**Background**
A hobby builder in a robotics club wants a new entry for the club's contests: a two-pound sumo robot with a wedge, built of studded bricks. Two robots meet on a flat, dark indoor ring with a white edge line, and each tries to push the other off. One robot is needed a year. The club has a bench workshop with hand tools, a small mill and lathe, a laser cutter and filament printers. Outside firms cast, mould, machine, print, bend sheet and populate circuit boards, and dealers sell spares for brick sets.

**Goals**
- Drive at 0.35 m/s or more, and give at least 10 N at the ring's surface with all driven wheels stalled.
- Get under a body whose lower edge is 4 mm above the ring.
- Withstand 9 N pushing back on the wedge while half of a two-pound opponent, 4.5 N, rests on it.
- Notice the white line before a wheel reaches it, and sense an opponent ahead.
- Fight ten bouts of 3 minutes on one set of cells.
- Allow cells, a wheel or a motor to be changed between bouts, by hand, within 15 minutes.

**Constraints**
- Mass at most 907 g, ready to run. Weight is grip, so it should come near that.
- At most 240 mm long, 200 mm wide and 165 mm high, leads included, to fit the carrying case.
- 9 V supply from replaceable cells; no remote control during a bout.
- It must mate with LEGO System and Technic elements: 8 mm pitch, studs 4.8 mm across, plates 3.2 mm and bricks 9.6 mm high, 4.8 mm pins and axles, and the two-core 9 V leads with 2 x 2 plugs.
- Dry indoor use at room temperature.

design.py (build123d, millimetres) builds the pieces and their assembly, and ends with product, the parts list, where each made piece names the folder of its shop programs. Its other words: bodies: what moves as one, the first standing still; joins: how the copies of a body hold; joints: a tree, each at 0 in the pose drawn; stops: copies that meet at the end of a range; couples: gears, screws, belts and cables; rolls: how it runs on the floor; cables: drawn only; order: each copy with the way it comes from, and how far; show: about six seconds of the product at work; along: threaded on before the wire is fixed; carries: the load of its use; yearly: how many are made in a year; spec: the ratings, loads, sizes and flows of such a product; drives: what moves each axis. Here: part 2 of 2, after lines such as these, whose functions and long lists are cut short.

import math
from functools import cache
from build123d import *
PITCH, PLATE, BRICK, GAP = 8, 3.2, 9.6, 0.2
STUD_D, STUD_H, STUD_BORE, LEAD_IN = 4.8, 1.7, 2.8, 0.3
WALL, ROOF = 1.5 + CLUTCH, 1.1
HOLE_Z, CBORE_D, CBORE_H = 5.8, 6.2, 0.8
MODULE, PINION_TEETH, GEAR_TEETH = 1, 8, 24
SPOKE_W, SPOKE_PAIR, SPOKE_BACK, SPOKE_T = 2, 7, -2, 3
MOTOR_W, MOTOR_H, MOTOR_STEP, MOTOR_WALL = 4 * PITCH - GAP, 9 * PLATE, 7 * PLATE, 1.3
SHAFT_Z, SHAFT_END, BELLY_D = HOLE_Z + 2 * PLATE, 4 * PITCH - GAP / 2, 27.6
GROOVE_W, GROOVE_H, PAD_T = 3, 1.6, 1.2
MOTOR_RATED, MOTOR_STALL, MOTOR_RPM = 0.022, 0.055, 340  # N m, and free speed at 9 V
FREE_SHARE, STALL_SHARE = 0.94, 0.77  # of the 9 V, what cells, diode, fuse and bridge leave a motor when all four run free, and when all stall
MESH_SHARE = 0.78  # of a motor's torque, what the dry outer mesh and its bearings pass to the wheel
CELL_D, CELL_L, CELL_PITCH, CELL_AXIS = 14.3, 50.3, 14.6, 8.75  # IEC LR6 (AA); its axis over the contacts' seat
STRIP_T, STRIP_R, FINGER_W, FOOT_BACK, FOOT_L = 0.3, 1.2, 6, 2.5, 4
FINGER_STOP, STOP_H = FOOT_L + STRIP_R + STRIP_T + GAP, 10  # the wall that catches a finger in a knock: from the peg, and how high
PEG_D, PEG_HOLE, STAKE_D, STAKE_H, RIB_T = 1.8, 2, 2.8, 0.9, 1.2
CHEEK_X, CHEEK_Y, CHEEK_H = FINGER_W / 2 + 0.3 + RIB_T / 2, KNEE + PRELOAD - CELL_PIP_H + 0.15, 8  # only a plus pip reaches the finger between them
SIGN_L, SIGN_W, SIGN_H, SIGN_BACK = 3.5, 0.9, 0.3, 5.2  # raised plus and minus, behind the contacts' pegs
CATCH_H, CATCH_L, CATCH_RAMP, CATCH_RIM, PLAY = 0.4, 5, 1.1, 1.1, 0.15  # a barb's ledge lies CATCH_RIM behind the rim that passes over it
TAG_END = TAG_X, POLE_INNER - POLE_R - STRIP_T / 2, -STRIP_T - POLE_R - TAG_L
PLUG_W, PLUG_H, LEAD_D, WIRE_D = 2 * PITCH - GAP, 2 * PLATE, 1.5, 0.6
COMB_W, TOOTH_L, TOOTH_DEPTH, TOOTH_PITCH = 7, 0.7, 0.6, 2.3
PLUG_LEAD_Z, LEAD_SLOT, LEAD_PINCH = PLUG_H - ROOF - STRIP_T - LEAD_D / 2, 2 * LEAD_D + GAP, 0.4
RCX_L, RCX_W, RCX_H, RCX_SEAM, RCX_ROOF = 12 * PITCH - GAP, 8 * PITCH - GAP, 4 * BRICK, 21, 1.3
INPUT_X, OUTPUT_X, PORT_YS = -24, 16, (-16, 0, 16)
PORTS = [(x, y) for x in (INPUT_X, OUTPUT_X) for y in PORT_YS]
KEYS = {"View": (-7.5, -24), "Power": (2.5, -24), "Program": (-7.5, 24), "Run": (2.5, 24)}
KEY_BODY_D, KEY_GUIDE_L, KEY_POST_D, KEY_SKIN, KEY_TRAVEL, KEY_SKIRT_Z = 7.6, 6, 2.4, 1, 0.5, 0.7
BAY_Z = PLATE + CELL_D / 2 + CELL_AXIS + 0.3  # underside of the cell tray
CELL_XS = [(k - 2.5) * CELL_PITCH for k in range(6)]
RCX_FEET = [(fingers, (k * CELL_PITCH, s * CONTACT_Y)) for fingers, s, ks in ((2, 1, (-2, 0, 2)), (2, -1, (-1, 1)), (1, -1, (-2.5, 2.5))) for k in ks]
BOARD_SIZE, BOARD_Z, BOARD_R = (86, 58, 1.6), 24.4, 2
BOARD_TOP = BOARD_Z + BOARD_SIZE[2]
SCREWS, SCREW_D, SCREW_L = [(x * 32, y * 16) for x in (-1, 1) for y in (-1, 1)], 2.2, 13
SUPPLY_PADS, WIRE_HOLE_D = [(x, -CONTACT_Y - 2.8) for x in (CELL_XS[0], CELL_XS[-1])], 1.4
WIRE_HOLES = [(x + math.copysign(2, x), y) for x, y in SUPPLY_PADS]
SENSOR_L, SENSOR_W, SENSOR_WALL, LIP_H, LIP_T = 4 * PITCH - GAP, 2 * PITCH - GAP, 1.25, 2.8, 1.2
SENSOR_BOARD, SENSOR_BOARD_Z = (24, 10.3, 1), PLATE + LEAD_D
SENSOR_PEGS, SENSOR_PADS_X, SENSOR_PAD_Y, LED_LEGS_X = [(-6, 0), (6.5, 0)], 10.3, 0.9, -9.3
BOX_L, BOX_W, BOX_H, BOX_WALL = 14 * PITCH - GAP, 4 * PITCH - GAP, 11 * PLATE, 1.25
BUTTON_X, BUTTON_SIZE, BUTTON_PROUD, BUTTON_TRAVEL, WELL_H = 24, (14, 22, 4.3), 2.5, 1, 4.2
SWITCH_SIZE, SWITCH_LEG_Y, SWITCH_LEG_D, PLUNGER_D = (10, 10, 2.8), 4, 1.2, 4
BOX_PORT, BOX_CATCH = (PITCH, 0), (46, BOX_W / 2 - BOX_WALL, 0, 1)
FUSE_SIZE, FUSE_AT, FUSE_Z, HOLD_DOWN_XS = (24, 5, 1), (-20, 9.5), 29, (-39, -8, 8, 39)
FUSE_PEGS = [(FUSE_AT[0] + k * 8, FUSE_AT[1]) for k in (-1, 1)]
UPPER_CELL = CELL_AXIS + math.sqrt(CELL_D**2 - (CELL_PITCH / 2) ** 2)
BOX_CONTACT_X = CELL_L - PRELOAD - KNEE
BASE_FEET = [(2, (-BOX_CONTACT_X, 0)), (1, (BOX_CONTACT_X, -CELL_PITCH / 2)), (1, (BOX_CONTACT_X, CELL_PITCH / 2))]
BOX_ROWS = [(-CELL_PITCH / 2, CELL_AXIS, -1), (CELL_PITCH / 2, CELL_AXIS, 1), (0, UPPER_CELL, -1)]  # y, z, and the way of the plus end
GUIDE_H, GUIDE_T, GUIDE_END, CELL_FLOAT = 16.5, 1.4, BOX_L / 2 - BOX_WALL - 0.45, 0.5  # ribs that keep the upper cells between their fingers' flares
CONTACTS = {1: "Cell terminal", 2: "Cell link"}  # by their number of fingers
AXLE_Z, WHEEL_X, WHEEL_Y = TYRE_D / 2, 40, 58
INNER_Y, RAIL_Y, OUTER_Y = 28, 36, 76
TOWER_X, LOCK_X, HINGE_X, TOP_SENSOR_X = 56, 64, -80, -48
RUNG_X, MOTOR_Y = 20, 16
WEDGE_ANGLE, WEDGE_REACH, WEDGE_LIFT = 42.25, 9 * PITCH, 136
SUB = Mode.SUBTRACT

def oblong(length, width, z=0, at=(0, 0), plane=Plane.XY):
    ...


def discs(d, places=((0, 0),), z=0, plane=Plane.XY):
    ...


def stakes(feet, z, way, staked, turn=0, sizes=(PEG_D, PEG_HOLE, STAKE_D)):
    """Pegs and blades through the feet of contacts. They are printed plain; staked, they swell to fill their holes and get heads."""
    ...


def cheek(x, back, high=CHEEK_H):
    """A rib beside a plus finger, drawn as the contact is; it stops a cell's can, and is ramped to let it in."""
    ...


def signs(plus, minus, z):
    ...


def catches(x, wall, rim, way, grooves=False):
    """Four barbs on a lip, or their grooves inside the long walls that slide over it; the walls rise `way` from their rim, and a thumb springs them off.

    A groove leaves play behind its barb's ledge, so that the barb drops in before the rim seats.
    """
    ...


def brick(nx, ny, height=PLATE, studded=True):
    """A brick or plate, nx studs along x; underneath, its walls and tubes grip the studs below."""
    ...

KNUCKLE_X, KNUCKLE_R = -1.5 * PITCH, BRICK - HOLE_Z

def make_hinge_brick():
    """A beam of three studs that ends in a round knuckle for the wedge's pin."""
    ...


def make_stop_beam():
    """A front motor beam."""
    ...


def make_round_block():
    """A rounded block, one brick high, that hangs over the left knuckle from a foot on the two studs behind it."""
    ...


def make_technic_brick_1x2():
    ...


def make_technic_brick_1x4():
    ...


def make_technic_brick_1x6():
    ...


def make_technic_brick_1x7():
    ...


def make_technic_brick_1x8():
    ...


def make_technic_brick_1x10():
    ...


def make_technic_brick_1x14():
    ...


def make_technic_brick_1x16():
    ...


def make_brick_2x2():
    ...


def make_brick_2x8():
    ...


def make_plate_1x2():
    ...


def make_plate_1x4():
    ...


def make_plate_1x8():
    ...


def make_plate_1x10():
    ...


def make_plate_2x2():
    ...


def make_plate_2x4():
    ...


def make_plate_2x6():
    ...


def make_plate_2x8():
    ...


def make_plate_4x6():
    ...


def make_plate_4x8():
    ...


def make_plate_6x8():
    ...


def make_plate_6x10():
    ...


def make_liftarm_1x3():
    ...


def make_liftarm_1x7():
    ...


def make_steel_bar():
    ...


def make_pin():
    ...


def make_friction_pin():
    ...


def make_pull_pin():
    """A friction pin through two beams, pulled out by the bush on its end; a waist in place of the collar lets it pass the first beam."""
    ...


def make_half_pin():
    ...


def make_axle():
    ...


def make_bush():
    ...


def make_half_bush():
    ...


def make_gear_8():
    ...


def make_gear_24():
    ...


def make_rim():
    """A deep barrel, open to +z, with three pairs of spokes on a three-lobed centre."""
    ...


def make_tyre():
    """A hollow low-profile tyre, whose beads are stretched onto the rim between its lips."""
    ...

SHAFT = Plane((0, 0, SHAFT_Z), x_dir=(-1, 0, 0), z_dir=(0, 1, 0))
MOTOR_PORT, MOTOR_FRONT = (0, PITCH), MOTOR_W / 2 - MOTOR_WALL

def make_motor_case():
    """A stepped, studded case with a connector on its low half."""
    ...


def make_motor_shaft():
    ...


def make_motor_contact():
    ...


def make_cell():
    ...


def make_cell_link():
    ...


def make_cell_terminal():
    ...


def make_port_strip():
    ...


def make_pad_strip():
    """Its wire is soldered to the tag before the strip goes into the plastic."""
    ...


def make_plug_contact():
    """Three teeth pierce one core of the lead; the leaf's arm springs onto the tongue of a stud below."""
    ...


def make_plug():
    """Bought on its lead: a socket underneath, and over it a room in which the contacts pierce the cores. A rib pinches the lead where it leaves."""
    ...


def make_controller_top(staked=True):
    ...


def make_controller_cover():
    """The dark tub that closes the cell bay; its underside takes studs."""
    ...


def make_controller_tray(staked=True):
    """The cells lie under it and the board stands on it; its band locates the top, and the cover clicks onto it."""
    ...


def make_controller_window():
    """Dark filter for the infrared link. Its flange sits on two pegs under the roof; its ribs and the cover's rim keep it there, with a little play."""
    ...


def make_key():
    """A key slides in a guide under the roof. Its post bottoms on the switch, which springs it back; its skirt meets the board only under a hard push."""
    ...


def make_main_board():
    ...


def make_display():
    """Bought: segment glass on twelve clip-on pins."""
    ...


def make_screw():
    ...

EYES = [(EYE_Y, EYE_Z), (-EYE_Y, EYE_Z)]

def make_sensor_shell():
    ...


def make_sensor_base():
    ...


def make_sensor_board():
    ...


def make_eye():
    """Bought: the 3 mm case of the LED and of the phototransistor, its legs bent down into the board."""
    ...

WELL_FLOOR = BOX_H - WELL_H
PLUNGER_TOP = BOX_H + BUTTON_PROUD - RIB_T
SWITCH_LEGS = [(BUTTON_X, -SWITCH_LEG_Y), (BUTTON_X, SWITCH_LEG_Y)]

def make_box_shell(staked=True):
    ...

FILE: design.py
def make_box_base(staked=True):
    length, width = BOX_L - 2 * BOX_WALL - 2 * GAP, BOX_W - 2 * BOX_WALL - 2 * PLAY
    with BuildPart() as part:
        add(brick(14, 4, studded=False))
        extrude(oblong(length, width, PLATE), amount=LIP_H)
        extrude(oblong(2 * (BOX_CONTACT_X + FINGER_STOP), width - 2 * WALL, PLATE), amount=LIP_H, mode=SUB)
        extrude(oblong(length - 2 * RIB_T, width - 2 * WALL, PLATE + 1), amount=LIP_H, mode=SUB)
        add(Pos(0, 0, PLATE) * catches(*BOX_CATCH))
        for k in (-3, -1, 1, 3):
            extrude(oblong(RIB_T, width - RIB_T, PLATE, (k * CELL_L / 4, 0)), amount=CELL_AXIS - CELL_D / 2)
        for end in (1, -1):  # a stop behind each lower finger; between them a guide for the upper cells and for the shell
            for y, face, high in ((0, CELL_L + CELL_FLOAT, GUIDE_H), *[(y, BOX_CONTACT_X + FINGER_STOP, STOP_H) for y, _, _ in BOX_ROWS[:2]]):
                extrude(oblong(GUIDE_END - face, GUIDE_T, PLATE, (end * (GUIDE_END + face) / 2, y)), amount=high)
        for y, _, way in BOX_ROWS[:2]:  # the inner cheek at the upper row's plus end rises to serve that row too
            for at, high in ((-CHEEK_X, CHEEK_H), (CHEEK_X, GUIDE_H if way < 0 else CHEEK_H)):
                add(Pos(way * BOX_CONTACT_X, y, PLATE) * Rot(0, 0, -90 * way) * cheek(at, GUIDE_END - BOX_CONTACT_X, high))
        ends = [[(k * way * (BOX_CONTACT_X - SIGN_BACK), y) for y, _, way in BOX_ROWS] for k in (1, -1)]
        extrude(signs(*ends, PLATE), amount=SIGN_H)
        add(stakes(BASE_FEET, PLATE, 1, staked, 90))
    return part.part


def make_box_button():
    length, width, high = BUTTON_SIZE
    rim = BOX_H + BUTTON_PROUD - high
    with BuildPart() as part:
        extrude(oblong(length, width, rim, (BUTTON_X, 0)), amount=high)
        fillet(part.edges().group_by(Axis.Z)[-1], 0.8)
        extrude(oblong(length - 2 * RIB_T, width - 2 * RIB_T, rim, (BUTTON_X, 0)), amount=high - RIB_T, mode=SUB)
        extrude(discs(PLUNGER_D + 2, [(BUTTON_X, 0)], PLUNGER_TOP), amount=-RIB_T)
        extrude(discs(PLUNGER_D + 0.1, [(BUTTON_X, 0)], PLUNGER_TOP), amount=-RIB_T, mode=SUB)
    return part.part


def make_switch_body():
    with BuildPart() as part:
        extrude(oblong(*SWITCH_SIZE[:2], WELL_FLOOR, (BUTTON_X, 0)), amount=SWITCH_SIZE[2])
        extrude(discs(PLUNGER_D + 0.1, [(BUTTON_X, 0)], WELL_FLOOR + 0.4), amount=SWITCH_SIZE[2], mode=SUB)
        extrude(discs(SWITCH_LEG_D, SWITCH_LEGS, WELL_FLOOR), amount=-2 * RIB_T)
    return part.part


def make_switch_plunger():
    with BuildPart() as part:
        extrude(discs(PLUNGER_D, [(BUTTON_X, 0)], PLUNGER_TOP), amount=WELL_FLOOR + 0.4 + BUTTON_TRAVEL - PLUNGER_TOP)
    return part.part


def make_box_fuse():
    """Bought: a resettable fuse between two pierced solder straps."""
    length, width, thick = FUSE_SIZE
    with BuildPart() as part:
        extrude(oblong(length / 2, width, FUSE_Z, FUSE_AT), amount=-thick)
        extrude(oblong(length, width - 1, FUSE_Z, FUSE_AT), amount=-STRIP_T)
        extrude(discs(PEG_HOLE, FUSE_PEGS, FUSE_Z), amount=-STRIP_T, mode=SUB)
    return part.part


# ======== Layout. put() gives a copy its place and returns its name

places, joins, cables, joints, couples, bodies = {}, [], [], [], [], {"frame": []}
SIDES, ENDS = {"left": -1, "right": 1}, {"front": -1, "rear": 1}
ABOVE, BELOW, AHEAD = (0, 0, 1), (0, 0, -1), (-1, 0, 0)


def put(piece, place, how=None, *partners):
    """Adds a copy; `how` joins it to each of the partners."""
    places.setdefault(piece, []).append(place)
    name = f"{piece}-{len(places[piece])}"
    joins.extend([name, partner, how] for partner in partners)
    return name


def level(plates):
    """Height of a layer, counted in plates from the underside of the axle rails."""
    return AXLE_Z - HOLE_Z + plates * PLATE


def stack(piece, x, y, plates, *partners, across=False):
    """A studded piece on a layer, pressed onto its partners; lengthways unless it lies across the robot."""
    return put(piece, Pos(x, y, level(plates)) * Rot(0, 0, 90 * across), "press", *partners)


def pile(piece, x, y, layers, *partners, across=False):
    """The same plate on several layers, each pressed onto the one before."""
    names = []
    for plates in layers:
        names.append(stack(piece, x, y, plates, *(names[-1:] or partners), across=across))
    return names


def sideways(x, y, z, side, turn=0):
    """The piece's z points out of that side of the robot."""
    return Pos(x, side * y, z) * Rot(-90 * side, 0, 0) * Rot(0, 0, turn)


def step(names, way=None, travel=15):
    names = [names] if isinstance(names, str) else list(names)
    return {"put": names, "from": list(way), "travel": travel} if way else {"put": names}


def one_by_one(names, way, travel=15):
    return [step(name, way, travel) for name in names]


def group(name, *steps):
    return {"group": name, "steps": list(steps)}


def spot(place, *point):
    return (place * Pos(*point)).position


def heading(place, *way):
    return tuple(round(v, 4) for v in spot(place, *way) - place.position)


def hinge(name, copies, at, **more):
    bodies[name] = list(copies)
    joints.append({"name": name, "type": "hinge", "on": "frame", "moves": name, "at": list(at), "axis": [0, 1, 0], **more})


def slide(name, copies, at, travel):
    """Something that a finger presses down."""
    bodies[name] = list(copies)
    joints.append({"name": name, "type": "slide", "on": "frame", "moves": name, "at": list(at), "axis": BELOW, "range": [0, travel]})


def mesh(follower, driver, counts, between):
    couples.append({"follows": follower, "drive": driver, "ratio": -counts[1] / counts[0], "between": list(between)})


def tangents(points, first=None, last=None):
    ways = [(b - a).normalized() for a, b in zip(points, points[1:])]
    return [Vector(first) if first else ways[0], *[(a + b).normalized() for a, b in zip(ways, ways[1:])], Vector(last) if last else ways[-1]]


def run(points, ways, d, finish):
    cables.append({"d": d, "finish": finish, "through": [["frame", [round(v, 2) for v in p], [round(v, 3) for v in w]] for p, w in zip(points, ways)]})


def wire(place, colour, *corners):
    """One hook-up wire inside a housing."""
    points = [spot(place, *corner) for corner in corners]
    run(points, tangents(points), WIRE_D, f"{colour} plastic")


def lead(first, last, *through):
    """Two cores side by side. An end is a place whose x points along the lead, and the length that runs straight from there."""
    (start, out), (end, back) = first, last
    points = [start.position, spot(start, out, 0, 0), *map(Vector, through), spot(end, back, 0, 0), end.position]
    ways = tangents(points, heading(start, 1, 0, 0), heading(end, -1, 0, 0))
    ways[1], ways[-2] = ways[0], ways[-1]
    across = [Vector(heading(start, 0, 1, 0))]
    for way in ways[1:]:
        across.append((across[-1] - way * across[-1].dot(way)).normalized())
    flat = Vector(heading(end, 0, 1, 0))
    across[-2:] = [flat * math.copysign(1, flat.dot(across[-2]))] * 2
    for side in (1, -1):
        run([p + a * (side * LEAD_D / 2) for p, a in zip(points, across)], ways, LEAD_D, "black rubber")


def poles(piece, ceiling, *host):
    """The two strips of a connector, staked under its host's roof; those of a bought unit come fitted."""
    return [put(piece, ceiling * Rot(0, 0, turn) * Pos(0, 0, -STRIP_T), "stake", *host) for turn in (0, 180)]


def plug(x, y, plates, way, partner):
    """A plug whose lead leaves that way along x. Returns its body, the step that presses it on, and where its lead begins."""
    place = Pos(x, y, level(plates)) * Rot(0, 0, 90 - 90 * way)
    body = put("Plug", place, "press", partner)
    contacts = poles("Plug contact", place * Pos(0, 0, PLUG_H - ROOF))
    return body, step([body, *contacts], ABOVE), (place * Pos(-TOOTH_PITCH, 0, PLUG_LEAD_Z), PITCH + TOOTH_PITCH)


def sensor(place, *partners):
    """Returns the base, the steps that build the light sensor, and where its lead begins."""
    base = put("Sensor base", place, "press", *partners)
    shell = put("Sensor shell", place, "snap", base)
    board = put("Sensor board", place * Pos(0, 0, SENSOR_BOARD_Z))
    eyes = [put(piece, place * Pos(0, y, z), "solder", board) for piece, (y, z) in zip(("Red LED", "Phototransistor"), EYES)]
    down = heading(place, 0, 0, -1)
    steps = group(base, group(board, step(board), step(eyes, heading(place, 0, 0, 1))), step(shell),
                  {"put": [f"@{board}"], "path": [heading(place, 2.2, 0, 0), heading(place, 0, 0, -15)]}, step(base, down))
    return base, steps, (place * Pos(SENSOR_PADS_X, 0, PLATE + LEAD_D / 2), PITCH)


def motor(place, turn):
    """Returns the case, the shaft, which stands at `turn`, and the connector's contacts."""
    case, shaft = put("Motor case", place), put("Motor shaft", place * SHAFT.location * Rot(0, 0, turn))
    return case, shaft, poles("Motor contact", place * Pos(*MOTOR_PORT, MOTOR_STEP - PAD_T))


# ---- Ladder: two axle rails on two rungs, whose bolsters carry the controller
both = SIDES.values()
SEAM_Y, GEAR_Y = RAIL_Y - PITCH / 2, RAIL_Y + PITCH / 2
HINGE_Z, MOTOR_Z, ANCHOR_Z = (level(plates) + HOLE_Z for plates in (3, -5, -8))
rails = {s: stack("Technic brick 1x16", PITCH, s * RAIL_Y, 0) for s in both}
rungs, bolsters = {}, {}
order = [step(rails.values())]
for end in ENDS.values():
    rungs[end] = pile("Black plate 1x10", end * RUNG_X, 0, (-1, -2), *rails.values(), across=True)
    bolsters[end] = pile("Black plate 1x8", end * RUNG_X, 0, (0, 1), rungs[end][0], across=True)
    order += [*one_by_one(rungs[end], BELOW), *one_by_one(bolsters[end], ABOVE)]
# A steel bar lies between the rungs, on the studs of a plate that hangs under both
bar_seat = stack("Black plate 6x8", 0, 0, -3, *[plates[-1] for plates in rungs.values()], across=True)
steel_bar = put("Steel bar", Pos(0, 0, level(-2) + STUD_H), "glue", bar_seat)
order += [group(bar_seat, step(bar_seat), step(steel_bar, ABOVE)), step(f"@{bar_seat}", BELOW)]

# ---- Under each axle a motor, on a seat that hangs from its beam
MOTOR_BEAMS = {-1: ("Stop beam", -TOWER_X, -WHEEL_X), 1: ("Technic brick 1x8", WHEEL_X, TOWER_X)}  # the piece, its middle, and that of its shims
PINION_TURN, REDUCTION = 180 / PINION_TEETH, GEAR_TEETH / PINION_TEETH
corners = [(f"{side} {which}", s, end) for side, s in SIDES.items() for which, end in ENDS.items()]
beams, cases, pinions, motor_plugs, motor_leads, drives = {}, {}, {}, {}, {}, []
for name, s, end in corners:
    x, y, (piece, beam_x, shim_x) = end * WHEEL_X, s * RAIL_Y, MOTOR_BEAMS[end]
    shims = pile("Black plate 1x4", shim_x, y, (-1, -2), rails[s])
    beam = beams[s, end] = stack(piece, beam_x, y, -5, shims[-1], rungs[end][-1])
    hangers = pile("Black plate 1x4", x, y, (-6, -7), beam)
    place = Pos(x, s * MOTOR_Y, MOTOR_Z - SHAFT_Z) * Rot(0, 0, 90 - 90 * s)
    cases[s, end], output, contacts = motor(place, PINION_TURN)
    seat = stack("Black plate 2x4", x, s * SEAM_Y, -8, hangers[-1], cases[s, end])
    motor_plugs[s, end], plug_step, motor_leads[s, end] = plug(x, s * (MOTOR_Y + PITCH), 0, end, cases[s, end])
    pinions[s, end] = put("Gear 8", place * SHAFT.location * Pos(0, 0, GEAR_Y + GAP / 2 - MOTOR_Y) * Rot(0, 0, PINION_TURN), "press", output)
    hinge(f"{name} motor shaft", [output, pinions[s, end]], (x, y, MOTOR_Z))
    drives.append({"joint": f"{name} wheel", "by": [cases[s, end], output], "speed": 6 * MOTOR_RPM * FREE_SHARE / REDUCTION,
                   "rated": MOTOR_RATED * REDUCTION * MESH_SHARE, "peak": MOTOR_STALL * STALL_SHARE * REDUCTION * MESH_SHARE})
    order += [group(beam, step(beam), *one_by_one(hangers, BELOW), step([cases[s, end], output, *contacts], (0, -s, 0), 25), step(seat, BELOW),
                    plug_step, step(pinions[s, end], (0, s, 0))),
              *one_by_one(shims, BELOW), step(f"@{beam}", BELOW, 35)]

# ---- Front tower. Its feet are pinned to the motor beams and its back lies on the rails; two uprights lock all that is between.
FRONT_ROW, BACK_ROW = HINGE_X + PITCH / 2, PITCH / 2 - TOWER_X
feet, anchors, columns = {}, {}, {}
for s in both:
    feet[s] = stack("Technic brick 1x4", HINGE_X + PITCH, s * INNER_Y, -5)
    foot_pin = put("Pull pin", sideways(HINGE_X, -GEAR_Y, MOTOR_Z, -s), "snap", feet[s])  # its bush is outside the motor beam
    joins.append([foot_pin, beams[s, -1], "press"])
    anchors[s] = stack("Technic brick 1x2", -LOCK_X, s * INNER_Y, -8, feet[s])
    block = stack("Technic brick 1x2", -LOCK_X, s * INNER_Y, -2, feet[s])
    columns[s] = pile("Black plate 1x2", -LOCK_X, s * INNER_Y, (1, 2), block)
    order += [step(feet[s], (0, -s, 0)), step(foot_pin, (0, s, 0), 30), step(anchors[s], BELOW), *one_by_one([block, *columns[s]], ABOVE)]
chin = stack("Technic brick 1x8", FRONT_ROW, 0, -2, *feet.values(), across=True)
chin_plates = pile("Black plate 1x8", FRONT_ROW, 0, (1, 2), chin, across=True)
sensor_beam = stack("Technic brick 1x6", FRONT_ROW, 0, 3, chin_plates[-1], across=True)
horns = {s: stack("Hinge brick", HINGE_X - KNUCKLE_X, s * INNER_Y, 3, chin_plates[-1], columns[s][-1]) for s in both}
back = [stack("Black plate 1x4", BACK_ROW, 0, 2, *[cases[s, -1] for s in both], across=True)]
back += [stack("Technic brick 1x10", BACK_ROW, 0, 3, back[0], *rails.values(), across=True)]
back += [stack("Black plate 1x8", BACK_ROW, 0, 6, back[1], across=True)]
brow = stack("Technic brick 1x8", BACK_ROW, 0, 7, back[2], across=True)
round_block = stack("Round block", FRONT_ROW, PITCH / 2 - INNER_Y, 6, horns[-1], sensor_beam, across=True)  # on the left only
order += one_by_one([chin, *chin_plates, sensor_beam, horns.values(), *back, brow, round_block], ABOVE)
posts = []
for s in both:
    packing = stack("Black plate 1x2", -LOCK_X, s * INNER_Y, 6, horns[s])
    ear = stack("Technic brick 1x2", -LOCK_X, s * INNER_Y, 7, packing)
    posts.append(stack("Technic brick 1x2", -TOWER_X, s * INNER_Y, 10, ear, brow))
    upright = put("Liftarm 1x7", sideways(-LOCK_X, INNER_Y - PITCH, ANCHOR_Z + 3 * PITCH, s, 90))
    pins = [put("Pin", sideways(-LOCK_X, SEAM_Y - PITCH, z, s), "snap", upright, beam) for z, beam in ((ANCHOR_Z, anchors[s]), (ANCHOR_Z + 6 * PITCH, ear))]
    hinge_pin = put("Pin", sideways(HINGE_X, SEAM_Y, HINGE_Z, s), "snap", horns[s])
    order += [*one_by_one([packing, ear, posts[-1]], ABOVE), *one_by_one([pins, upright], (0, -s, 0)), step(hinge_pin, (0, s, 0))]

# ---- Rear locks and rear wall
for s in both:
    lock = put("Liftarm 1x3", sideways(LOCK_X, INNER_Y, (AXLE_Z + MOTOR_Z) / 2, s, 90))
    pins = [put("Friction pin", sideways(LOCK_X, SEAM_Y, z, s), "snap", lock, beam) for z, beam in ((AXLE_Z, rails[s]), (MOTOR_Z, beams[s, 1]))]
    order += one_by_one([pins, lock], (0, -s, 0))
rear = [stack("Black plate 2x6", TOWER_X, 0, 2, *[cases[s, 1] for s in both], across=True)]
rear += [stack("Technic brick 1x10", TOWER_X + k * PITCH / 2, 0, 3, rear[0], *rails.values(), across=True) for k in (-1, 1)]
rear += [stack("Black plate 2x8", TOWER_X, 0, 6, *rear[1:], across=True)]
rear += pile("Brick 2x8", TOWER_X, 0, (7, 10), rear[-1], across=True)
order += one_by_one(rear, ABOVE)

# ---- Wheels, each geared to its own motor, and the outer beams that bear their axles' ends
end_bushes = {s: [] for s in both}
for name, s, end in corners:
    x, out = end * WHEEL_X, (0, s, 0)
    axle = put("Axle", sideways(x, SEAM_Y + GAP / 2, AXLE_Z, s))
    gear = put("Gear 24", sideways(x, GEAR_Y + GAP / 2, AXLE_Z, s), "press", axle)
    rim = put("Rim", sideways(x, WHEEL_Y, AXLE_Z, s), "press", axle)
    tyre = put("Tyre", sideways(x, WHEEL_Y, AXLE_Z, s), "clamp", rim)
    spacers = [put("Bush", sideways(x, WHEEL_Y + SPOKE_BACK + k * PITCH, AXLE_Z, s), "press", axle) for k in (-1, 1)]
    end_bushes[s].append(put("Half bush", sideways(x, OUTER_Y + PITCH / 2 + GAP / 2, AXLE_Z, s), "press", axle))
    hinge(f"{name} wheel", [axle, gear, rim, tyre, *spacers, end_bushes[s][-1]], (x, s * WHEEL_Y, AXLE_Z))
    mesh(f"{name} motor shaft", f"{name} wheel", (PINION_TEETH, GEAR_TEETH), (pinions[s, end], gear))
    order += [group(rim, step(rim), step(tyre, out, 35)), step(axle, out), *one_by_one([gear, spacers[0], f"@{rim}", spacers[1]], out, 55)]
for s in both:
    keel = stack("Technic brick 1x2", 0, s * RAIL_Y, -3, rails[s])
    riser = stack("Technic brick 1x4", 0, s * RAIL_Y, 3, rails[s])
    riser_plate = stack("Grey plate 1x4", 0, s * RAIL_Y, 6, riser)
    outer = stack("Technic brick 1x14", 0, s * OUTER_Y, 0)
    outer_keel = stack("Technic brick 1x8", 0, s * OUTER_Y, -3, outer)
    outer_riser = stack("Technic brick 1x4", 0, s * OUTER_Y, 3, outer)
    outer_plate = stack("Grey plate 1x4", 0, s * OUTER_Y, 6, outer_riser)
    upper_tie = stack("Blue plate 2x6", 0, s * (RAIL_Y + OUTER_Y) / 2, 7, riser_plate, outer_plate, across=True)
    lower_tie = stack("Grey plate 2x6", 0, s * (RAIL_Y + OUTER_Y) / 2, -4, keel, outer_keel, across=True)
    order += [step(keel, BELOW), *one_by_one([riser, riser_plate], ABOVE),
              group(outer, step(outer), step(outer_keel, BELOW), *one_by_one([outer_riser, outer_plate], ABOVE)), step(f"@{outer}", (0, s, 0), 25),
              step(upper_tie, ABOVE, 30), step(lower_tie, BELOW, 25), step(end_bushes[s], (0, s, 0))]

# ---- Controller
RCX = Pos(0, 0, level(2))
rcx_top, tray = put("Controller top", RCX), put("Controller tray", RCX)
rcx_cover = put("Controller cover", RCX, "press", *[plates[-1] for plates in bolsters.values()], *cases.values(), *motor_plugs.values())
joins.append([rcx_cover, tray, "snap"])
main_board = put("Main board", RCX * Pos(0, 0, BOARD_Z))
display = put("Display", RCX, "solder", main_board)
window = put("Controller window", RCX)
port_strips = [strip for at in PORTS for strip in poles("Port strip", RCX * Pos(*at, RCX_H - RCX_ROOF), rcx_top)]
keys = [put(f"{name} key", RCX * Pos(*at, BOARD_TOP)) for name, at in KEYS.items()]
for (name, at), key in zip(KEYS.items(), keys):
    slide(f"{name.lower()} key", [key], spot(RCX, *at, RCX_H), KEY_TRAVEL)
screws = [put("Screw", RCX * Pos(*at, BAY_Z) * Rot(180, 0, 0)) for at in SCREWS]
cell_contacts = [put(CONTACTS[fingers], RCX * Pos(x, y, BAY_Z) * Rot(0, 0, 180 * (y < 0)) * Rot(0, 180, 0), "stake", tray) for fingers, (x, y) in RCX_FEET]
cells = [put("Lithium cell", RCX * sideways(x, -CELL_L / 2, BAY_Z - CELL_AXIS, (-1) ** k)) for k, x in enumerate(CELL_XS)]
for (x, y), (hole, _), colour in zip(SUPPLY_PADS, WIRE_HOLES, ("black", "red")):  # each with a loop, to be soldered before the tray is screwed on
    z, out = BAY_Z + 2.8, math.copysign(1, x)
    wire(RCX, colour, (hole, y, BAY_Z), (hole, y, z - 1), (hole + out, y + 2, z), (x + 5 * out, -2, z), (x + 2.5 * out, 1, z), (x, -2, z), (x, y + 2, z),
         (x, y, z + 1), (x, y, BOARD_Z))
order += [group(tray, step(tray), step(cell_contacts, BELOW)), group(main_board, step(main_board), step(display, ABOVE)),
          group(rcx_top, step(rcx_top), step(port_strips, BELOW, 20), step(window, BELOW, 20), step(keys, BELOW, 25), step(f"@{main_board}", BELOW, 20),
                step(f"@{tray}", BELOW, 20), step(screws, BELOW, 25), *one_by_one(cells, BELOW, 20), step(rcx_cover, BELOW, 25)),
          step(f"@{rcx_top}", ABOVE, 45)]
decks = {}
for end, seats in ((-1, posts), (1, rear[-1:])):
    lower = stack("Grey plate 2x8", end * TOWER_X, 0, 13, *seats, across=True)
    decks[end] = stack("Grey plate 4x8", end * (TOWER_X - PITCH), 0, 14, lower, rcx_top, across=True)
    order += one_by_one([lower, decks[end]], ABOVE)

# ---- Floor sensors, on a plate that lies against two beams, and is held by a half pin in each
MOUNT = Pos(HINGE_X + GAP / 2, 0, HINGE_Z) * Rot(0, -90, 0)
half_pins = [put("Half pin", MOUNT * Pos(row, 0, 0) * Rot(180, 0, 0), "snap", beam) for row, beam in ((0, sensor_beam), (-2 * PITCH, chin))]
mount = put("Black plate 4x6", MOUNT * Pos(-2 * PITCH, 0, 0), "press", *half_pins)
order += [step(half_pins, AHEAD), step(mount, AHEAD)]
floor_leads = []
for s in both:
    base, steps, start = sensor(MOUNT * Pos(-3 * PITCH, s * PITCH, PLATE), mount)
    order += [steps, step(f"@{base}", AHEAD)]
    floor_leads.append(start)

# ---- Wedge: three plates with their undersides forward, on two arms; its x runs down the slope from the hinge
HINGE = (HINGE_X, 0, HINGE_Z)
WEDGE = Pos(HINGE) * Rot(0, 180 - WEDGE_ANGLE, 0) * Pos(0, 0, -PLATE - HOLE_Z)
blade = put("Grey plate 6x8", WEDGE * Pos(WEDGE_REACH - 3 * PITCH, 0, 0) * Rot(0, 0, 90))
wings = [put("Grey plate 6x8", WEDGE * Pos(WEDGE_REACH - 4 * PITCH, s * 7 * PITCH, 0)) for s in both]
splices = [put("Grey plate 2x8", WEDGE * Pos(WEDGE_REACH - 3 * PITCH, s * 4 * PITCH, PLATE) * Rot(0, 0, 90), "press", blade, wing)
           for s, wing in zip(both, wings)]
arms = [put("Technic brick 1x7", WEDGE * Pos(1.5 * PITCH, s * RAIL_Y, PLATE), "press", wing) for s, wing in zip(both, wings)]
# The lip skims the floor. A stud of each arm rests on the nose of a stop beam, so that a push can't tuck the wedge under and lift the front wheels
stops = [{"joint": "wedge", "at": 0, "between": [arm, beams[s, -1]]} for s, arm in zip(both, arms)]
hinge("wedge", [blade, *wings, *splices, *arms], HINGE, range=[0, WEDGE_LIFT], holds_by="hand")
order += [group(blade, step(blade), step(wings, heading(WEDGE, 0, 0, -1)), *one_by_one(splices, heading(WEDGE, 0, 0, 1))),
          *[step(arm, (0, s, 0)) for arm, s in zip(arms, both)], step(f"@{blade}", heading(WEDGE, 0, 0, -1))]

# ---- Plugs on the ports: the rear motors' on outputs A and C, and the front motors' stacked on those
port_plugs, port_leads = {}, {}
for x, y, plates, way in ((INPUT_X, 0, 14, 1), *[(x, y, plates, way) for y in PORT_YS[::2] for x, plates, way in ((INPUT_X, 14, -1), (OUTPUT_X, 14, 1), (OUTPUT_X, 16, -1))]):
    port_plugs[x, y, plates], plug_step, port_leads[x, y, plates] = plug(x, y, plates, way, port_plugs.get((x, y, plates - 2), rcx_top))
    order.append(plug_step)

# ---- Platform, on a spine that stands on the front deck and on the controller; its edges hold the stacked plugs down
spine_feet = [stack("Black plate 1x2", INPUT_X - 1.5 * PITCH, 0, 15, decks[-1], across=True), *pile("Black plate 2x2", OUTPUT_X, 0, (14, 15), rcx_top)]
spine = stack("Brick 2x8", -PITCH, 0, 16, spine_feet[0], spine_feet[-1], port_plugs[INPUT_X, 0, 14])
caps = [stack("Black plate 2x2", OUTPUT_X, y, 18, port_plugs[OUTPUT_X, y, 16]) for y in PORT_YS[::2]]
platform = stack("Grey plate 6x10", 0, 0, 19, spine, *caps)
order += one_by_one([*spine_feet, spine, caps, platform], ABOVE)

# ---- Battery box: two rows of cells on the base and one row over them, in series through a fuse and the switch to a connector
BOX = Pos(0, 0, level(21))
box_base = stack("Box base", 0, 0, 20, platform)
box_shell = put("Box shell", BOX, "snap", box_base)
switch = put("Switch body", BOX, "glue", box_shell)
fuse = put("Box fuse", BOX, "stake", box_shell)
plunger = put("Switch plunger", BOX)
button = put("Box button", BOX, "glue", plunger)
box_strips = poles("Pad strip", BOX * Pos(*BOX_PORT, BOX_H - BOX_WALL), box_shell)
lower_contacts = [put(CONTACTS[fingers], BOX * Pos(x, y) * Rot(0, 0, 90 if x < 0 else -90), "stake", box_base) for fingers, (x, y) in BASE_FEET]
upper_contacts = [put("Cell terminal", BOX * Pos(end * BOX_CONTACT_X, 0, UPPER_CELL + CELL_AXIS) * Rot(0, 0, -90 * end) * Rot(0, 180, 0), "stake", box_shell)
                  for end in (-1, 1)]
box_cells = [put("Cell", BOX * Pos(-way * k * CELL_L, y, z) * Rot(0, 90 * way, 0)) for y, z, way in BOX_ROWS for k in (0, 1)]
joins += [[box_cells[upper], box_cells[lower], "rests"] for upper, lower in ((4, 0), (4, 3), (5, 1), (5, 2))]
FINGER_X, FINGER_Z, LOOP_Y, LEG_Z = CELL_L + 0.8, UPPER_CELL + CELL_AXIS - 5, 12.4, WELL_FLOOR - 2 * RIB_T
box_tags = [(BOX_PORT[0] + k * TAG_END[0], k * TAG_END[1], BOX_H - BOX_WALL + TAG_END[2]) for k in (1, -1)]
fuse_tabs = [(FUSE_AT[0] + end * (FUSE_SIZE[0] / 2 - 1), FUSE_AT[1], FUSE_Z - STRIP_T) for end in (-1, 1)]
for s, colour, rest in ((1, "red", [(5, LOOP_Y, 20.5), (0, LOOP_Y, 23), (5, LOOP_Y, 25.5), (44, 10, 27), (FINGER_X, 5, 27), (FINGER_X, 2, FINGER_Z)]),
                        (-1, "black", [(-15, -LOOP_Y, 21), (-20, -LOOP_Y, 23.5), (-15, -LOOP_Y, 26), (-2, -7, 29), (3, -3, 30), box_tags[1]])):
    wire(BOX, colour, (BOX_CONTACT_X + 2, s * (CELL_PITCH + FINGER_W) / 2, STRIP_T), (BOX_CONTACT_X + 2.6, s * 11.9, 0.8), (FINGER_X, s * LOOP_Y, 2),
         (FINGER_X + 1.2, s * LOOP_Y, 6), (FINGER_X + 1.2, s * LOOP_Y, 13), (FINGER_X, s * LOOP_Y, 18.5), (46, s * LOOP_Y, 21), *rest)  # looped, so that the box opens
wire(BOX, "red", (-FINGER_X, 2, FINGER_Z), (-FINGER_X, 5, 27), (-44, FUSE_AT[1], 28), (-36, FUSE_AT[1], 28), fuse_tabs[0])
wire(BOX, "red", fuse_tabs[1], (-4, FUSE_AT[1], 28), (12, FUSE_AT[1], 28), (21, 7, 28), (*SWITCH_LEGS[1], LEG_Z))
wire(BOX, "red", (*SWITCH_LEGS[0], LEG_Z), (19, -3, 28.8), (14.5, -0.5, 29.2), box_tags[0])
slide("box button", [plunger, button], spot(BOX, BUTTON_X, 0, BOX_H), BUTTON_TRAVEL)
order += [group(box_shell, step(box_shell), step([switch, plunger], ABOVE), step(button, ABOVE), step([*upper_contacts, *box_strips, fuse], BELOW, 40)),
          group(box_base, step(box_base), step(lower_contacts, ABOVE), *one_by_one(box_cells, ABOVE, 20), step(f"@{box_shell}", ABOVE, 35)),
          step(f"@{box_base}", ABOVE)]

# ---- On the box: the forward sensor, and a blue brick with a plate
base, steps, top_lead = sensor(Pos(TOP_SENSOR_X, 0, level(32)), box_shell)
blue_brick = stack("Blue brick 2x2", -PITCH, 0, 32, box_shell)
blue_plate = stack("Blue plate 2x4", -PITCH, -2 * PITCH, 35, blue_brick, across=True)
order += [steps, step(f"@{base}", ABOVE), *one_by_one([blue_brick, blue_plate], ABOVE)]

# ---- Leads
lead(top_lead, port_leads[INPUT_X, 0, 14], (-24.5, -0.5, 137.6), (-17.5, -2.5, 144.8), (-7, -7, 149), (4, -13, 147.5), (16, -19, 139.5), (24.5, -23, 129),
     (27, -25, 119), (24.5, -26.5, 108), (16, -28, 96.5), (7, -27.5, 87.5), (1, -20, 81), (-2, -9, 78.4), (-8, -1.5, 78.3))
for s, start, y in zip(both, floor_leads, PORT_YS[::2]):
    lead(start, port_leads[INPUT_X, y, 14], (-86.5, s * 8, 52), (-83.5, s * 10, 61), (-77, s * 13, 71), (-68, s * 16, 80.5), (-57, s * 17, 84), (-46, y, 82.5),
         (-38, y, 78.8))
    lead(motor_leads[s, -1], port_leads[OUTPUT_X, y, 16], (-54, s * 22, 33.5), (-57.9, s * 16.5, 33.5), (-59.5, s * 10, 35.5), (-62.5, s * 6, 43),
         (-66.5, s * 6, 55), (-69, s * 8.5, 68), (-67, s * 10.5, 80), (-59, s * 11.5, 86), (-44, s * 11.5, 87), (-24, s * 12.5, 87), (-6, s * 15, 85.5))
    arch = [(60, s * 6, 85), (51, s * 8, 89.5), (42, s * 11, 88.5)] if s < 0 else [(62, s * 8, 81), (52, s * 11, 82), (42, s * 14, 82)]
    lead(motor_leads[s, 1], port_leads[OUTPUT_X, y, 14], (56, s * 20.5, 33.2), (65, s * 16.5, 33.6), (70, s * 14, 40), (70, s * 9, 60), (68.5, s * 6, 75), *arch,
         (33, s * 15, 82))

# ======== The product

BLACK, GREY, DARK, BLUE, YELLOW = "#101012 plastic", "#9a9c98 plastic", "#55564f plastic", "#123f96 plastic", "#e8bc12 plastic"
ACETAL, RESIN, NYLON = "acetal (POM)", "resin", "PA12"


def made(folder, finish, material=NYLON, **more):
    return {"folder": folder, "material": material, "finish": finish, **more}


def bought(name, finish, material, **more):
    return {"bought": name, "material": material, "finish": finish, **more}


MOTOR = "LEGO 43362 geared DC motor, 9 V 0.34 A, 340 rpm, with thermistor"
LEAD = "LEGO 5306 two-core 9 V lead with 2 x 2 plug"
PUSH_SWITCH = "latching push switch 10 x 10, low profile, 12 V 1 A"
pieces = {
    **{f"Technic brick 1x{n}": made(f"technic_brick_1x{n}", BLACK) for n in (2, 4, 6, 7, 8, 10, 14, 16)},
    **{f"Black plate {size}": made(f"plate_{size}", BLACK) for size in ("1x2", "1x4", "1x8", "1x10", "2x2", "2x4", "2x6", "2x8", "4x6", "6x8")},
    **{f"Grey plate {size}": made(f"plate_{size}", GREY) for size in ("1x4", "2x6", "2x8", "4x8", "6x8", "6x10")},
    **{f"Blue plate {size}": made(f"plate_{size}", BLUE) for size in ("2x4", "2x6")},
    **{f"Liftarm 1x{n}": made(f"liftarm_1x{n}", BLACK) for n in (3, 7)},
    "Hinge brick": made("hinge_brick", BLACK),
    "Stop beam": made("stop_beam", BLACK),
    "Round block": made("round_block", GREY),
    "Blue brick 2x2": made("brick_2x2", BLUE),
    "Brick 2x8": made("brick_2x8", BLACK),
    "Steel bar": made("steel_bar", "zinc steel", "steel"),
    "Pin": bought("LEGO 3673 Technic pin", GREY, ACETAL, flexible=True),
    "Friction pin": bought("LEGO 2780 Technic friction pin", BLACK, ACETAL),
    "Pull pin": bought("LEGO 32054 Technic long friction pin with stop bush", BLACK, ACETAL),
    "Half pin": bought("LEGO 4274 Technic half pin", GREY, ACETAL),
    "Axle": bought("LEGO 44294 Technic cross axle, 7 long", BLACK, ACETAL),
    "Bush": bought("LEGO 3713 Technic bush", GREY, "ABS"),
    "Half bush": bought("LEGO 32123 Technic half bush", "#bdbdb6 plastic", "ABS"),
    "Gear 8": bought("LEGO 3647 Technic gear, 8 teeth", GREY, ACETAL),
    "Gear 24": made("gear_24", DARK),
    "Rim": made("rim", "#a9a8ac plastic"),
    "Tyre": bought("LEGO 32078 tyre 70 x 28", "black rubber", "TPE"),
    "Motor case": bought(MOTOR, GREY, "ABS", grams=26.6),
    "Motor shaft": bought(MOTOR, BLACK, ACETAL, grams=1),
    "Motor contact": bought(MOTOR, "nickel", "phosphor bronze", flexible=True),
    "Lithium cell": {"bought": "lithium AA cell, 1.5 V", "material": "steel", "finish": "grey plastic", "grams": 15},
    "Cell": {"bought": "CELL AA", "grams": 23},
    "Cell link": made("cell_link", "nickel", "stainless spring steel 301", flexible=True),
    "Cell terminal": made("cell_terminal", "nickel", "stainless spring steel 301", flexible=True),
    "Port strip": made("port_strip", "nickel", "phosphor bronze", flexible=True),
    "Pad strip": made("pad_strip", "nickel", "phosphor bronze", flexible=True),
    "Plug": bought(LEAD, BLACK, "ABS"),
    "Plug contact": bought(LEAD, "nickel", "phosphor bronze", flexible=True),
    "Controller top": made("controller_top", YELLOW, set=True),
    "Controller cover": made("controller_cover", DARK),
    "Controller tray": made("controller_tray", DARK, set=True),
    "Controller window": made("controller_window", "#14080a plastic", RESIN),
    **{f"{name} key": made("key", f"{colour} plastic", RESIN) for name, colour in zip(KEYS, ("black", "red", "grey", "green"))},
    "Main board": made("main_board", "green", "FR4"),
    "Display": {"bought": "segment LCD glass 4 digits, 12 long pins at 2, 36 x 20", "material": "glass", "finish": "grey glass", "grams": 5},
    "Screw": {"bought": f"TAPPING {SCREW_D}x{SCREW_L}"},
    "Sensor shell": made("sensor_shell", BLUE),
    "Sensor base": made("sensor_base", DARK),
    "Sensor board": made("sensor_board", "green", "FR4"),
    "Red LED": {"bought": "red LED 3 mm, 2 V 20 mA, legs bent", "material": "epoxy", "finish": "#ff2a14 plastic", "grams": 0.15},
    "Phototransistor": {"bought": "phototransistor SFH309, 3 mm, legs bent", "material": "epoxy", "finish": "clear", "grams": 0.15},
    "Box shell": made("box_shell", GREY, set=True),
    "Box base": made("box_base", DARK, set=True),
    "Box button": made("box_button", "#a8141c plastic", RESIN),
    "Box fuse": {"bought": "resettable PTC strap fuse 15 V 1.2 A, 24 x 5", "material": "nickel silver", "finish": "nickel", "grams": 0.3},
    "Switch body": {"bought": PUSH_SWITCH, "material": "PA6", "finish": "black plastic", "grams": 0.7},
    "Switch plunger": {"bought": PUSH_SWITCH, "material": "PC", "finish": "white plastic", "grams": 0.1},
}


def copies(name, shape):
    return [place * shape for place in places[name]]


if __name__ == "__main__":
    assembly = Compound(children=[
        *copies("Technic brick 1x2", make_technic_brick_1x2()),  # Technic brick 1x2
        *copies("Technic brick 1x4", make_technic_brick_1x4()),  # Technic brick 1x4
        *copies("Technic brick 1x6", make_technic_brick_1x6()),  # Technic brick 1x6
        *copies("Technic brick 1x7", make_technic_brick_1x7()),  # Technic brick 1x7
        *copies("Technic brick 1x8", make_technic_brick_1x8()),  # Technic brick 1x8
        *copies("Technic brick 1x10", make_technic_brick_1x10()),  # Technic brick 1x10
        *copies("Technic brick 1x14", make_technic_brick_1x14()),  # Technic brick 1x14
        *copies("Technic brick 1x16", make_technic_brick_1x16()),  # Technic brick 1x16

        *copies("Black plate 1x2", make_plate_1x2()),  # Black plate 1x2
        *copies("Black plate 1x4", make_plate_1x4()),  # Black plate 1x4
        *copies("Black plate 1x8", make_plate_1x8()),  # Black plate 1x8
        *copies("Black plate 1x10", make_plate_1x10()),  # Black plate 1x10
        *copies("Black plate 2x2", make_plate_2x2()),  # Black plate 2x2
        *copies("Black plate 2x4", make_plate_2x4()),  # Black plate 2x4
        *copies("Black plate 2x6", make_plate_2x6()),  # Black plate 2x6
        *copies("Black plate 2x8", make_plate_2x8()),  # Black plate 2x8
        *copies("Black plate 6x8", make_plate_6x8()),  # Black plate 6x8
        *copies("Black plate 4x6", make_plate_4x6()),  # Black plate 4x6
        *copies("Grey plate 1x4", make_plate_1x4()),  # Grey plate 1x4
        *copies("Grey plate 2x6", make_plate_2x6()),  # Grey plate 2x6
        *copies("Grey plate 2x8", make_plate_2x8()),  # Grey plate 2x8
        *copies("Grey plate 4x8", make_plate_4x8()),  # Grey plate 4x8
        *copies("Grey plate 6x8", make_plate_6x8()),  # Grey plate 6x8
        *copies("Grey plate 6x10", make_plate_6x10()),  # Grey plate 6x10
        *copies("Blue plate 2x4", make_plate_2x4()),  # Blue plate 2x4
        *copies("Blue plate 2x6", make_plate_2x6()),  # Blue plate 2x6
        *copies("Liftarm 1x3", make_liftarm_1x3()),  # Liftarm 1x3
        *copies("Liftarm 1x7", make_liftarm_1x7()),  # Liftarm 1x7
        *copies("Hinge brick", make_hinge_brick()),  # Hinge brick
        *copies("Stop beam", make_stop_beam()),  # Stop beam
        *copies("Round block", make_round_block()),  # Round block
        *copies("Blue brick 2x2", make_brick_2x2()),  # Blue brick 2x2
        *copies("Brick 2x8", make_brick_2x8()),  # Brick 2x8
        *copies("Steel bar", make_steel_bar()),  # Steel bar
        *copies("Pin", make_pin()),  # Pin
        *copies("Friction pin", make_friction_pin()),  # Friction pin
        *copies("Pull pin", make_pull_pin()),  # Pull pin
        *copies("Half pin", make_half_pin()),  # Half pin
        *copies("Axle", make_axle()),  # Axle
        *copies("Bush", make_bush()),  # Bush
        *copies("Half bush", make_half_bush()),  # Half bush
        *copies("Gear 8", make_gear_8()),  # Gear 8
        *copies("Gear 24", make_gear_24()),  # Gear 24
        *copies("Rim", make_rim()),  # Rim
        *copies("Tyre", make_tyre()),  # Tyre
        *copies("Motor case", make_motor_case()),  # Motor case
        *copies("Motor shaft", make_motor_shaft()),  # Motor shaft
        *copies("Motor contact", make_motor_contact()),  # Motor contact
        *copies("Lithium cell", make_cell()),  # Lithium cell
        *copies("Cell", make_cell()),  # Cell
        *copies("Cell link", make_cell_link()),  # Cell link
        *copies("Cell terminal", make_cell_terminal()),  # Cell terminal
        *copies("Port strip", make_port_strip()),  # Port strip
        *copies("Pad strip", make_pad_strip()),  # Pad strip
        *copies("Plug", make_plug()),  # Plug
        *copies("Plug contact", make_plug_contact()),  # Plug contact
        *copies("Controller top", make_controller_top()),  # Controller top
        *copies("Controller cover", make_controller_cover()),  # Controller cover
        *copies("Controller tray", make_controller_tray()),  # Controller tray
        *copies("Controller window", make_controller_window()),  # Controller window
        *copies("View key", make_key()),  # View key
        *copies("Power key", make_key()),  # Power key
        *copies("Program key", make_key()),  # Program key
        *copies("Run key", make_key()),  # Run key
        *copies("Main board", make_main_board()),  # Main board
        *copies("Display", make_display()),  # Display
        *copies("Screw", make_screw()),  # Screw
        *copies("Sensor shell", make_sensor_shell()),  # Sensor shell
        *copies("Sensor base", make_sensor_base()),  # Sensor base
        *copies("Sensor board", make_sensor_board()),  # Sensor board
        *copies("Red LED", make_eye()),  # Red LED
        *copies("Phototransistor", make_eye()),  # Phototransistor
        *copies("Box shell", make_box_shell()),  # Box shell
        *copies("Box base", make_box_base()),  # Box base
        *copies("Box button", make_box_button()),  # Box button
        *copies("Box fuse", make_box_fuse()),  # Box fuse
        *copies("Switch body", make_switch_body()),  # Switch body
        *copies("Switch plunger", make_switch_plunger()),  # Switch plunger
    ])

product = {
    "name": "LEGO sumo wedge robot",
    "yearly": 1,  # a hobbyist's one robot for a contest
    "pieces": pieces,
    "bodies": bodies,
    "joins": joins,  # at studs, axles and pull pins, "press" is a grip that a hand makes and undoes
    "joints": joints,
    "stops": stops,
    "couples": couples,
    "drives": drives,
    "rolls": {"along": AHEAD, "wheels": [[name, copy] for name, members in bodies.items() for copy in members if copy.startswith("Tyre")]},
    # Rail 9 V, 1.2 A with all four motors stalled: six lithium AA cells in the controller, by two wires to the main board's guard diode, 2 A fuse and
    # power transistor, which the Power key turns on and off. It feeds the motor bridges (4.5 to 33 V, over 1 A each) and the low-dropout regulator;
    # a suppressor diode holds it near 12 V when the robot is pushed by hand.
    # Rail 5 V, 0.1 A: processor, memory, display, beeper, infrared link and sensors. The Run key stops the bridges through the program,
    # which also ramps them, and brakes before it reverses.
    # Output A (bridge U4, 0.53 A at stall): both left motors. Output C (U6): both right motors. B is free. The rear motors' leads run over the rear deck;
    # the front motors' rise through the tower and run over the front deck. Each plug is turned so that the two motors of a side run the same way.
    # Inputs 1 and 3 (6 mA each): left and right floor sensors, by the leads over the front. Input 2: forward sensor, by the lead over the box.
    # The sensors are fed from the 5 V rail, and every 3 ms are read against it for 0.1 ms with their feed off.
    # The battery box is sensor stand and trim weight, and feeds nothing: its own 9 V runs through its fuse and switch and ends at its connector.
    "cables": cables,
    "order": order,
    "carries": [{"on": [blade], "newtons": 4.5}],  # half of a two-pound opponent
    "show": [
        {"light": True, "seconds": 0.3},
        {"move": {"wedge": 30}, "seconds": 0.7},
        {"move": {"wedge": 0}, "seconds": 0.4},
        {"move": {"roll": 150}, "seconds": 1.4},
        {"move": {"roll": 40}, "seconds": 1.2},
        {"move": {"roll": 450}, "seconds": 2},
    ],
    "spec": {
        "size": [214, 176, 146],
        "grams": 880,
        "volts": 9,
        "loads": [{"on": blade, "newtons": 9, "way": [1, 0, 0]}, *[{"joint": drive["joint"], "newton_metres": drive["peak"]} for drive in drives]],
    },
}
